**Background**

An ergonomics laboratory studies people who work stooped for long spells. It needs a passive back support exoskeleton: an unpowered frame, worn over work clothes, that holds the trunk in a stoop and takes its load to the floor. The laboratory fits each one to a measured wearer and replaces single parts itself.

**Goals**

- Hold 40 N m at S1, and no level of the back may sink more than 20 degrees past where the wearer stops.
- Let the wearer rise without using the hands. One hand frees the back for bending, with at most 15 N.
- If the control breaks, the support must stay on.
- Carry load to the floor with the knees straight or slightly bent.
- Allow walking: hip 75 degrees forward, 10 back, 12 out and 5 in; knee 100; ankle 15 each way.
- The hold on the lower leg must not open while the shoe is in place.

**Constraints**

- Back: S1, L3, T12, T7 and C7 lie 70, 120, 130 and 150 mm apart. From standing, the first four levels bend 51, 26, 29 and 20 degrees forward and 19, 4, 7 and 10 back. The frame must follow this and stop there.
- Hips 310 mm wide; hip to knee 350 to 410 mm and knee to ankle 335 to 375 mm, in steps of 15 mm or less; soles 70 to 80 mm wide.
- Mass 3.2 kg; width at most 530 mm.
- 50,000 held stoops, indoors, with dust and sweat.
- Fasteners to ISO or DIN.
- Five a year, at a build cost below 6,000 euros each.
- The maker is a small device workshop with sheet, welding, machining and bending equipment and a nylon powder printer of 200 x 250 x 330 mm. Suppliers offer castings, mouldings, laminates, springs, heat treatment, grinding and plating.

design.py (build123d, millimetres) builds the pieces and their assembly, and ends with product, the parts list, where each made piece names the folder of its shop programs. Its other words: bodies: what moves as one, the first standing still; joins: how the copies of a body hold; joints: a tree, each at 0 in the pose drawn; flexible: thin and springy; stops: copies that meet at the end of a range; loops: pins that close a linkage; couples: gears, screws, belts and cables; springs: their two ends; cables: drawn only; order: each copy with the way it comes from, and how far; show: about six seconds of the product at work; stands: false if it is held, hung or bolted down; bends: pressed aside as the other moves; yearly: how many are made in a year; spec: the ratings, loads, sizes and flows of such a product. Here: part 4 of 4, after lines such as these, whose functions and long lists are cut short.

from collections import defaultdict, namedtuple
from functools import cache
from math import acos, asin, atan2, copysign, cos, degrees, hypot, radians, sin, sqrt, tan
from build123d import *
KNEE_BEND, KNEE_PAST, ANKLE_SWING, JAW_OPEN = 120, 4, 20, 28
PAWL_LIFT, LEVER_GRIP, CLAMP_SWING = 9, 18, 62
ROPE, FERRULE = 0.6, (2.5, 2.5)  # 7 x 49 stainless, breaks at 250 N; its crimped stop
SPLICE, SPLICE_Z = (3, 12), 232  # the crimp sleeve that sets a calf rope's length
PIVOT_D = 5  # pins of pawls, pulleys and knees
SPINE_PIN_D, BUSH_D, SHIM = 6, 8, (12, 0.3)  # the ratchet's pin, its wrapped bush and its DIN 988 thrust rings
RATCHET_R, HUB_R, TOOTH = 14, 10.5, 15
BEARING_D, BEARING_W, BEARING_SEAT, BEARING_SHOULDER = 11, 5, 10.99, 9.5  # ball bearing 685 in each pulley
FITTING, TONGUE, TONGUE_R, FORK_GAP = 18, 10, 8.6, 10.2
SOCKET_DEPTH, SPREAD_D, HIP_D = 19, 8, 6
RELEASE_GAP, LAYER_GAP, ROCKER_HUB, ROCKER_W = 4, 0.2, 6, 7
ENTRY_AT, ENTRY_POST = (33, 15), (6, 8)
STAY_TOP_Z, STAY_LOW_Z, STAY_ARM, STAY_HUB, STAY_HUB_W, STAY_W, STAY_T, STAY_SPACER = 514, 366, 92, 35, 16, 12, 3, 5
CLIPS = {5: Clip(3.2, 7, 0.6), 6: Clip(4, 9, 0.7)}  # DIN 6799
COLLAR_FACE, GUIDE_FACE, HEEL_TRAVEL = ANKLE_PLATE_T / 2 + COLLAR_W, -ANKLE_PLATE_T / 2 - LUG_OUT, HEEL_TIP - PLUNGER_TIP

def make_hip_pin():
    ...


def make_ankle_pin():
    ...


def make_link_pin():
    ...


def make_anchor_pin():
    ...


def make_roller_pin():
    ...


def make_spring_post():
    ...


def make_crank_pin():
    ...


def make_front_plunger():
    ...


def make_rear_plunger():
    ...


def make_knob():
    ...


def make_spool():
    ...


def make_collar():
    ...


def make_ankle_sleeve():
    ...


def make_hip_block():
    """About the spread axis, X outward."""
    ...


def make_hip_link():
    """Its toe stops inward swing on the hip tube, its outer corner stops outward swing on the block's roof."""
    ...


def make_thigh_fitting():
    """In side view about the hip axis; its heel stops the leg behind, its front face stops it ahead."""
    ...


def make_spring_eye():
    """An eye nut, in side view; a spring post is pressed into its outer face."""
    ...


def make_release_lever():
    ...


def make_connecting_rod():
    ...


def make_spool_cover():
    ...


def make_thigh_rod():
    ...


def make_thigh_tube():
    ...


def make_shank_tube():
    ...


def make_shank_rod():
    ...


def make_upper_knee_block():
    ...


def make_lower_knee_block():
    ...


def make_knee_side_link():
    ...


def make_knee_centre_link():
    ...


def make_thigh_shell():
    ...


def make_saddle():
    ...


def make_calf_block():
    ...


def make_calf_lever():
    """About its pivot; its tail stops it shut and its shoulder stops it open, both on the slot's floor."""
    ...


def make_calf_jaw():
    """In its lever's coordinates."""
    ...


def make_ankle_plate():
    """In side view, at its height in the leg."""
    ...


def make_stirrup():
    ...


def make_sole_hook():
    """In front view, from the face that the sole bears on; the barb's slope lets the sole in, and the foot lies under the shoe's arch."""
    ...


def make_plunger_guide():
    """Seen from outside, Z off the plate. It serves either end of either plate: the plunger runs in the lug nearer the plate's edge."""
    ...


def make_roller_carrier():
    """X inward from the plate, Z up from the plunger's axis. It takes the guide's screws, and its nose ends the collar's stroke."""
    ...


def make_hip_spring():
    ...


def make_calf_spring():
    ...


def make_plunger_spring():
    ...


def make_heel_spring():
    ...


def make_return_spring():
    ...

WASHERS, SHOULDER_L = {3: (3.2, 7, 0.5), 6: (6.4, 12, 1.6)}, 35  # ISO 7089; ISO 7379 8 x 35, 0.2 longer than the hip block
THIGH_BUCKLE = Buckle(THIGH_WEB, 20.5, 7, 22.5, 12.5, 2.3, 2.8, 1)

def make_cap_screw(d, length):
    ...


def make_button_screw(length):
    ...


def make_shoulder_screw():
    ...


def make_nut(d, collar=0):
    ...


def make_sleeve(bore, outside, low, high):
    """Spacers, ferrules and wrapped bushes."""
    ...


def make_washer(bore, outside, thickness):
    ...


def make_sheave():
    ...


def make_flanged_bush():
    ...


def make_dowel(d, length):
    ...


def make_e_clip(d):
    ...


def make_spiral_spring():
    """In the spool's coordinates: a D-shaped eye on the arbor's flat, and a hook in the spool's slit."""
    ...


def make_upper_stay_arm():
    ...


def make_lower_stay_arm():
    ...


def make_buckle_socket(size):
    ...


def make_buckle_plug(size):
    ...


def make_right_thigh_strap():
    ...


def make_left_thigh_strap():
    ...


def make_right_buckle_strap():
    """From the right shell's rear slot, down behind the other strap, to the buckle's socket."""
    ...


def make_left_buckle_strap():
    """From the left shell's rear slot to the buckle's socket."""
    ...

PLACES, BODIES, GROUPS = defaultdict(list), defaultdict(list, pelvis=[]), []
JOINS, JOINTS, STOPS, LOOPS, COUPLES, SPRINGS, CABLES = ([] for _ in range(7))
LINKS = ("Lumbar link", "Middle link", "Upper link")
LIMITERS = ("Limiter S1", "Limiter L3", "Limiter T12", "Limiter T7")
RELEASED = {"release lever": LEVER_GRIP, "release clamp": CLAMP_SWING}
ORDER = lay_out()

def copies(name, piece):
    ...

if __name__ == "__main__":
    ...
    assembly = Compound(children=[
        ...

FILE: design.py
        *copies("Connecting rod", make_connecting_rod()),  # Connecting rod
        *copies("Link pin", make_link_pin()),  # Link pin
        *copies("Crank pin", make_crank_pin()),  # Crank pin
        *copies("Roller pin", make_roller_pin()),  # Roller pin
        *copies("Spring post", make_spring_post()),  # Spring post
        *copies("Release lever", make_release_lever()),  # Release lever
        *copies("Knob", make_knob()),  # Knob
        *copies("Spool", make_spool()),  # Spool
        *copies("Spiral spring", make_spiral_spring()),  # Spiral spring
        *copies("Spool cover", make_spool_cover()),  # Spool cover
        *copies("Return spring", make_return_spring()),  # Return spring
        *copies("Anchor pin", make_anchor_pin()),  # Anchor pin
        *copies("Hip block", make_hip_block()),  # Hip block
        *copies("Hip link", make_hip_link()),  # Hip link
        *copies("Spring eye", make_spring_eye()),  # Spring eye
        *copies("Thigh fitting", make_thigh_fitting()),  # Thigh fitting
        *copies("Thigh rod", make_thigh_rod()),  # Thigh rod
        *copies("Thigh tube", make_thigh_tube()),  # Thigh tube
        *copies("Thigh shell", make_thigh_shell()),  # Thigh shell
        *copies("Saddle", make_saddle()),  # Saddle
        *copies("Left thigh strap", make_left_thigh_strap()),  # Left thigh strap
        *copies("Left buckle strap", make_left_buckle_strap()),  # Left buckle strap
        *copies("Right buckle strap", make_right_buckle_strap()),  # Right buckle strap
        *copies("Buckle plug", make_buckle_plug(THIGH_BUCKLE)),  # Buckle plug
        *copies("Buckle socket", make_buckle_socket(THIGH_BUCKLE)),  # Buckle socket
        *copies("Upper knee block", make_upper_knee_block()),  # Upper knee block
        *copies("Knee centre link", make_knee_centre_link()),  # Knee centre link
        *copies("Lower knee block", make_lower_knee_block()),  # Lower knee block
        *copies("Knee side link", make_knee_side_link()),  # Knee side link
        *copies("Shank tube", make_shank_tube()),  # Shank tube
        *copies("Upper stay arm", make_upper_stay_arm()),  # Upper stay arm
        *copies("Lower stay arm", make_lower_stay_arm()),  # Lower stay arm
        *copies("Calf block", make_calf_block()),  # Calf block
        *copies("Calf lever", make_calf_lever()),  # Calf lever
        *copies("Calf jaw", make_calf_jaw()),  # Calf jaw
        *copies("Calf spring", make_calf_spring()),  # Calf spring
        *copies("Shank rod", make_shank_rod()),  # Shank rod
        *copies("Ankle plate", make_ankle_plate()),  # Ankle plate
        *copies("Ankle sleeve", make_ankle_sleeve()),  # Ankle sleeve
        *copies("Plunger guide", make_plunger_guide()),  # Plunger guide
        *copies("Collar", make_collar()),  # Collar
        *copies("Roller carrier", make_roller_carrier()),  # Roller carrier
        *copies("Front plunger", make_front_plunger()),  # Front plunger
        *copies("Rear plunger", make_rear_plunger()),  # Rear plunger
        *copies("Heel spring", make_heel_spring()),  # Heel spring
        *copies("Plunger spring", make_plunger_spring()),  # Plunger spring
        *copies("Stirrup", make_stirrup()),  # Stirrup
        *copies("Flanged bush", make_flanged_bush()),  # Flanged bush
        *copies("Sole hook", make_sole_hook()),  # Sole hook
        *copies("Ankle pin", make_ankle_pin()),  # Ankle pin
        *copies("Hip pin", make_hip_pin()),  # Hip pin
        *copies("Hip spring", make_hip_spring()),  # Hip spring
        *copies("Shoulder screw", make_shoulder_screw()),  # Shoulder screw
        *copies("Right thigh strap", make_right_thigh_strap()),  # Right thigh strap
        *copies("Bearing 685", make_sleeve(PIVOT_D, BEARING_D, 0, BEARING_W)),  # Bearing 685
        *copies("Bush 6x8x10", make_sleeve(HIP_D, HIP_D + 2, 0, TONGUE)),  # Bush 6x8x10
        *copies("Bush 8x10x8", make_sleeve(SPREAD_D, SPREAD_D + 2, 0, 8)),  # Bush 8x10x8
        *copies("Button screw M3x8", make_button_screw(8)),  # Button screw M3x8
        *copies("Button screw M3x10", make_button_screw(10)),  # Button screw M3x10
        *copies("Button screw M3x12", make_button_screw(12)),  # Button screw M3x12
        *copies("Cap screw M3x5", make_cap_screw(3, 5)),  # Cap screw M3x5
        *copies("Cap screw M3x8", make_cap_screw(3, 8)),  # Cap screw M3x8
        *copies("Cap screw M3x10", make_cap_screw(3, 10)),  # Cap screw M3x10
        *copies("Cap screw M3x12", make_cap_screw(3, 12)),  # Cap screw M3x12
        *copies("Cap screw M3x18", make_cap_screw(3, 18)),  # Cap screw M3x18
        *copies("Cap screw M3x20", make_cap_screw(3, 20)),  # Cap screw M3x20
        *copies("Cap screw M3x22", make_cap_screw(3, 22)),  # Cap screw M3x22
        *copies("Cap screw M3x25", make_cap_screw(3, 25)),  # Cap screw M3x25
        *copies("Cap screw M3x30", make_cap_screw(3, 30)),  # Cap screw M3x30
        *copies("Cap screw M3x45", make_cap_screw(3, 45)),  # Cap screw M3x45
        *copies("Cap screw M3x50", make_cap_screw(3, 50)),  # Cap screw M3x50
        *copies("Cap screw M4x20", make_cap_screw(4, 20)),  # Cap screw M4x20
        *copies("Cap screw M4x25", make_cap_screw(4, 25)),  # Cap screw M4x25
        *copies("Cap screw M4x35", make_cap_screw(4, 35)),  # Cap screw M4x35
        *copies("Dowel 3x5", make_dowel(3, 5)),  # Dowel 3x5
        *copies("Dowel 3x8", make_dowel(3, 8)),  # Dowel 3x8
        *copies("Dowel 4x10", make_dowel(4, 10)),  # Dowel 4x10
        *copies("Dowel 3x14", make_dowel(3, 14)),  # Dowel 3x14
        *copies("Dowel 4x14", make_dowel(4, 14)),  # Dowel 4x14
        *copies("Dowel 5x14", make_dowel(5, 14)),  # Dowel 5x14
        *copies("E-clip 5", make_e_clip(5)),  # E-clip 5
        *copies("E-clip 6", make_e_clip(6)),  # E-clip 6
        *copies("Lock nut M3", make_nut(3, collar=1.6)),  # Lock nut M3
        *copies("Lock nut M4", make_nut(4, collar=1.8)),  # Lock nut M4
        *copies("Nut M3", make_nut(3)),  # Nut M3
        *copies("Nut M4", make_nut(4)),  # Nut M4
        *copies("Nut M6", make_nut(6)),  # Nut M6
        *copies("Rope ferrule", make_sleeve(ROPE + 0.1, FERRULE[0], 0, FERRULE[1])),  # Rope ferrule
        *copies("Rope splice", make_sleeve(2 * ROPE + 0.1, SPLICE[0], 0, SPLICE[1])),  # Rope splice
        *copies("Sheave", make_sheave()),  # Sheave
        *copies("Spacer M3x4", make_sleeve(3.2, ENTRY_POST[0], 0, RELEASE_GAP)),  # Spacer M3x4
        *copies("Spacer M3x8", make_sleeve(3.2, ENTRY_POST[0], 0, ENTRY_POST[1])),  # Spacer M3x8
        *copies("Spacer M4x5", make_sleeve(4.2, 8, 0, STAY_SPACER)),  # Spacer M4x5
        *copies("Thrust ring", make_sleeve(SPINE_PIN_D, SHIM[0], 0, SHIM[1])),  # Thrust ring
        *copies("Washer M3", make_washer(*WASHERS[3])),  # Washer M3
        *copies("Washer M6", make_washer(*WASHERS[6])),  # Washer M6
    ])

AL_7075, AL_6061, STEEL_420 = "aluminium 7075-T6", "aluminium 6061-T6", "stainless steel 420"
BRIGHT, BLACK, NYLON = "aluminium", "black anodised", "#26272a plastic"
MADE = (
    (AL_7075, BLACK, ("Side plate", "Base plate", "Cheek", "Yoke cheek", "Ankle plate")),
    (AL_7075, BLACK, (*LIMITERS, "Yoke bracket")),
    (AL_7075, BRIGHT, (*LINKS, "Base block", "Knee side link", "Knee centre link", "Release plate", "Release lever", "Clamp rocker", "Clamp jaw")),
    (AL_6061, BRIGHT, ("Hip tube", "Hip block", "Hip link", "Thigh fitting", "Spring eye", "Thigh rod", "Thigh tube", "Shank tube", "Shank rod", "Upper knee block", "Lower knee block",
                       "Saddle", "Calf block", "Calf lever", "Ankle sleeve", "Plunger guide", "Spool", "Spool cover")),
    (AL_6061, BLACK, ("Sole hook", "Pulley", "Roller carrier")),
    ("aluminium 5052-H32", BLACK, ("Stirrup",)),
    (STEEL_420, "stainless steel", ("Ratchet", "Pawl", "Spine pin", "Pivot pin", "Hip pin", "Ankle pin")),
    ("alloy steel 42CrMo4", "zinc steel", ("Bar flange", "Right bar flange")),  # quenched and tempered to 40 HRC; pilot and spigot ground
    ("rubber NBR", "black rubber", ("Jaw lining",)),
    ("stainless spring steel 301", "stainless steel", ("Connecting rod",)),
    ("stainless steel 304", "stainless steel", ("Pawl spring", "Hip spring", "Plunger spring", "Heel spring")),
    ("spring steel", "phosphated steel", ("Calf spring", "Return spring")),  # music wire, EN 10270-1 DH
    ("stainless steel 303", "stainless steel", ("Arbor", "Roller sleeve", "Roller pin", "Anchor pin", "Spring post", "Front plunger", "Rear plunger")),
    ("phosphor bronze", "bronze", ("Link pin", "Crank pin")),
    ("brass C360", "nickel", ("Roller", "Collar")),
    ("acetal (POM)", "black plastic", ("Knob", "Guide roller")),
    ("PA12", NYLON, ("Left yoke wing", "Right yoke wing", "Yoke base", "Yoke bridge", "Back pad", "Rope guide", "Guide cap", "Thigh shell", "Calf jaw")),
)
STANDARDS = {"Button screw": "ISO7380", "Nut": "ISO4032", "Lock nut": "ISO10511", "Washer": "ISO7089", "Dowel": "ISO2338"}
STAY = {"bought": "two-arm friction stay, adjustable torque hinge 6.5 N m, arms 92", "material": "zinc", "finish": "nickel", "grams": 55}
BUCKLE = {"bought": "side-release buckle for 15 mm webbing", "material": "pom", "finish": "black plastic"}
WRAPPED = {"material": "mild steel strip with sintered bronze and PTFE lining", "finish": "tin-plated steel"}
WEBBING = {"material": "polyester webbing", "finish": "black fabric", "flexible": True}
CALF_JAWS = [f"{side} {end} jaw" for side in ("left", "right") for end in ("front", "rear")]
STOOP = {f"spine {k + 1}": teeth * TOOTH for k, teeth in enumerate((2, 1, 1, 1))}


def leg_pose(side, *angles):
    return {f"{side} {joint}": angle for joint, angle in zip(("hip", "knee", "ankle", "hip spread"), angles)}


product = {
    "name": "Passive back-support exoskeleton",
    "yearly": 5,
    "pieces": {
        **{name: {"folder": name.lower().replace(" ", "_"), "material": material, "finish": finish} for material, finish, names in MADE for name in names},
        **{name: {"bought": name.replace(kind, standard), "finish": "stainless steel"} for name in PLACES for kind, standard in STANDARDS.items() if name.startswith(kind + " ")},
        **{name: {"bought": name.replace("Cap screw", "ISO4762") + " 12.9", "finish": "zinc steel"} for name in PLACES if name.startswith("Cap screw")},
        **{f"E-clip {d}": {"bought": f"DIN6799 {size.groove}"} for d, size in CLIPS.items()},
        "Dowel 3x14": {"bought": "hardened dowel pin 3 m6 x 14, steel, ISO 8734", "material": "hardened steel, 60 HRC", "finish": "ground steel", "grams": 0.77},
        "Thrust ring": {"bought": "shim ring 6 x 12 x 0.3, DIN 988", "material": "steel", "finish": "bright steel", "grams": 0.2},
        "Bearing 685": {"bought": "BEARING 685"},
        "Rope ferrule": {"bought": "crimp stop ferrule for 0.6 mm wire rope", "material": "copper", "finish": "nickel", "grams": 0.1},
        "Rope splice": {"bought": "crimp lap sleeve for 0.6 mm wire rope", "material": "aluminium", "finish": BRIGHT, "grams": 0.2},
        "Sheave": {"bought": "V-groove ball bearing V623ZZ 3 x 12 x 4", "material": "bearing steel", "finish": "ground steel", "grams": 2.6},
        "Shoulder screw": {"bought": "shoulder screw 8 x 35, M6, ISO 7379, 12.9", "material": "alloy steel 12.9", "finish": "zinc steel", "grams": 21,
                           "threads": [{"male": True, "d": 6, "pitch": 1, "from": [0, 0, -2.6], "to": [0, 0, -11]}]},
        "Bush 8x10x8": {"bought": "wrapped composite bush 8 x 10 x 8", **WRAPPED, "grams": 1.7},
        "Bush 6x8x10": {"bought": "wrapped composite bush 6 x 8 x 10", **WRAPPED, "grams": 1.65},
        "Flanged bush": {"bought": "flanged composite bush 6 x 8 x 8, flange 12", **WRAPPED, "grams": 1.79},
        **{f"Spacer M3x{length}": {"bought": f"aluminium round spacer M3 x {length}, plain, outside 6", "material": "aluminium", "finish": BRIGHT, "grams": grams} for length, grams in ((4, 0.22), (8, 0.44))},
        "Spacer M4x5": {"bought": "aluminium round spacer M4 x 5, plain, outside 8", "material": "aluminium", "finish": BRIGHT, "grams": 0.48},
        "Spiral spring": {"bought": "spiral power spring 4 x 0.15 x 190, for a 16 mm case", "material": "stainless spring steel 301", "finish": "stainless steel", "flexible": True, "grams": 1},
        "Upper stay arm": STAY,
        "Lower stay arm": STAY,
        "Buckle socket": {**BUCKLE, "grams": 1.3},
        "Buckle plug": {**BUCKLE, "grams": 1.1},
        **{f"{side} {strap} strap": {"bought": "polyester webbing strap 38 mm with hook-and-loop tape", **WEBBING, "grams": grams} for side in ("Left", "Right") for strap, grams in (("shoulder", 14), ("side", 9))},
        **{name: {"bought": "polyester webbing strap 15 mm", **WEBBING, "grams": grams} for name, grams in (("Left thigh strap", 5), ("Right thigh strap", 4), ("Left buckle strap", 1), ("Right buckle strap", 3))},
    },
    "bodies": dict(BODIES),
    # Plain nuts and the screws in tapped holes are set with medium threadlocker. Straps are looped round their bars and box-stitched;
    "joins": JOINS,
    "joints": JOINTS,
    "stops": STOPS,
    "loops": LOOPS,
    # The return spring (6.4 N) holds the rocker on its stop with 133 N mm, against 113 from the rod, so the lever's first 18 degrees only
    # shut the jaw, which presses on the spool with 33 N. Its horn then drives rocker, jaw and spool on, with 10 N at the knob, and winds
    # 12 mm of rope; the pawls take 9 of that at 10 N. A stoop draws its 42 mm by turning the spool under the lining, which slips at 17 to 35 N.
    # Let go, the spring brings the rocker home, opens the jaw and lowers the lever, and the spool rewinds with 0.4 to 1 N.
    # A loaded pawl stays in until the wearer lifts a little. The pawls lift one after another, and the bow gives as well as the lining
    # A calf jaw, shut with 0.15 N m (1.5 N at its tip), can open only by pulling its collar and plunger into the shoe's place: a shoe in the stirrup locks the cuff
    "couples": COUPLES,
    "bends": [["Jaw lining-1", "Spool-1"]],
    "springs": SPRINGS,
    # No supply, motor or sensor. One rope lifts the four pawls, from a ferrule at T7 to one in the spool. Four tie the calf jaws
    # to their collars, each with a crimped loop on the lever's pin and on the collar's; the loops, and the spool's spare turn, aren't drawn
    "cables": CABLES,
    "order": ORDER,
    "show": [
        {"move": dict.fromkeys(CALF_JAWS, JAW_OPEN), "seconds": 0.5},
        {"move": {**dict.fromkeys(CALF_JAWS, 0), "left rear plunger": HEEL_TRAVEL, "right rear plunger": HEEL_TRAVEL}, "seconds": 0.4},
        {"move": {**leg_pose("left", 45, 30, 12, 8), **leg_pose("right", -12, 6, -10, 0)}, "seconds": 0.7},
        {"move": {**leg_pose("left", -12, 6, -10, 0), **leg_pose("right", 45, 30, 12, 8)}, "seconds": 0.9},
        {"move": {**leg_pose("left", 0, 0, 0, 0), **leg_pose("right", 0, 0, 0, 0), "release lever": LEVER_GRIP, "release clamp": 0}, "seconds": 0.6},
        {"move": RELEASED, "seconds": 0.4},
        {"move": {**STOOP, **leg_pose("left", 20, 12, -6, 4), **leg_pose("right", 20, 12, -6, 4)}, "seconds": 1.8},
        {"move": {"release clamp": 0}, "seconds": 0.4},
        {"move": {"release lever": 0, "release clamp": 0}, "seconds": 0.3},
    ],
    "stands": False,  # it is worn, or hung from its yoke
    "spec": {"grams": 3200, "loads": [{"joint": "spine 1", "newton_metres": 40}]},
}
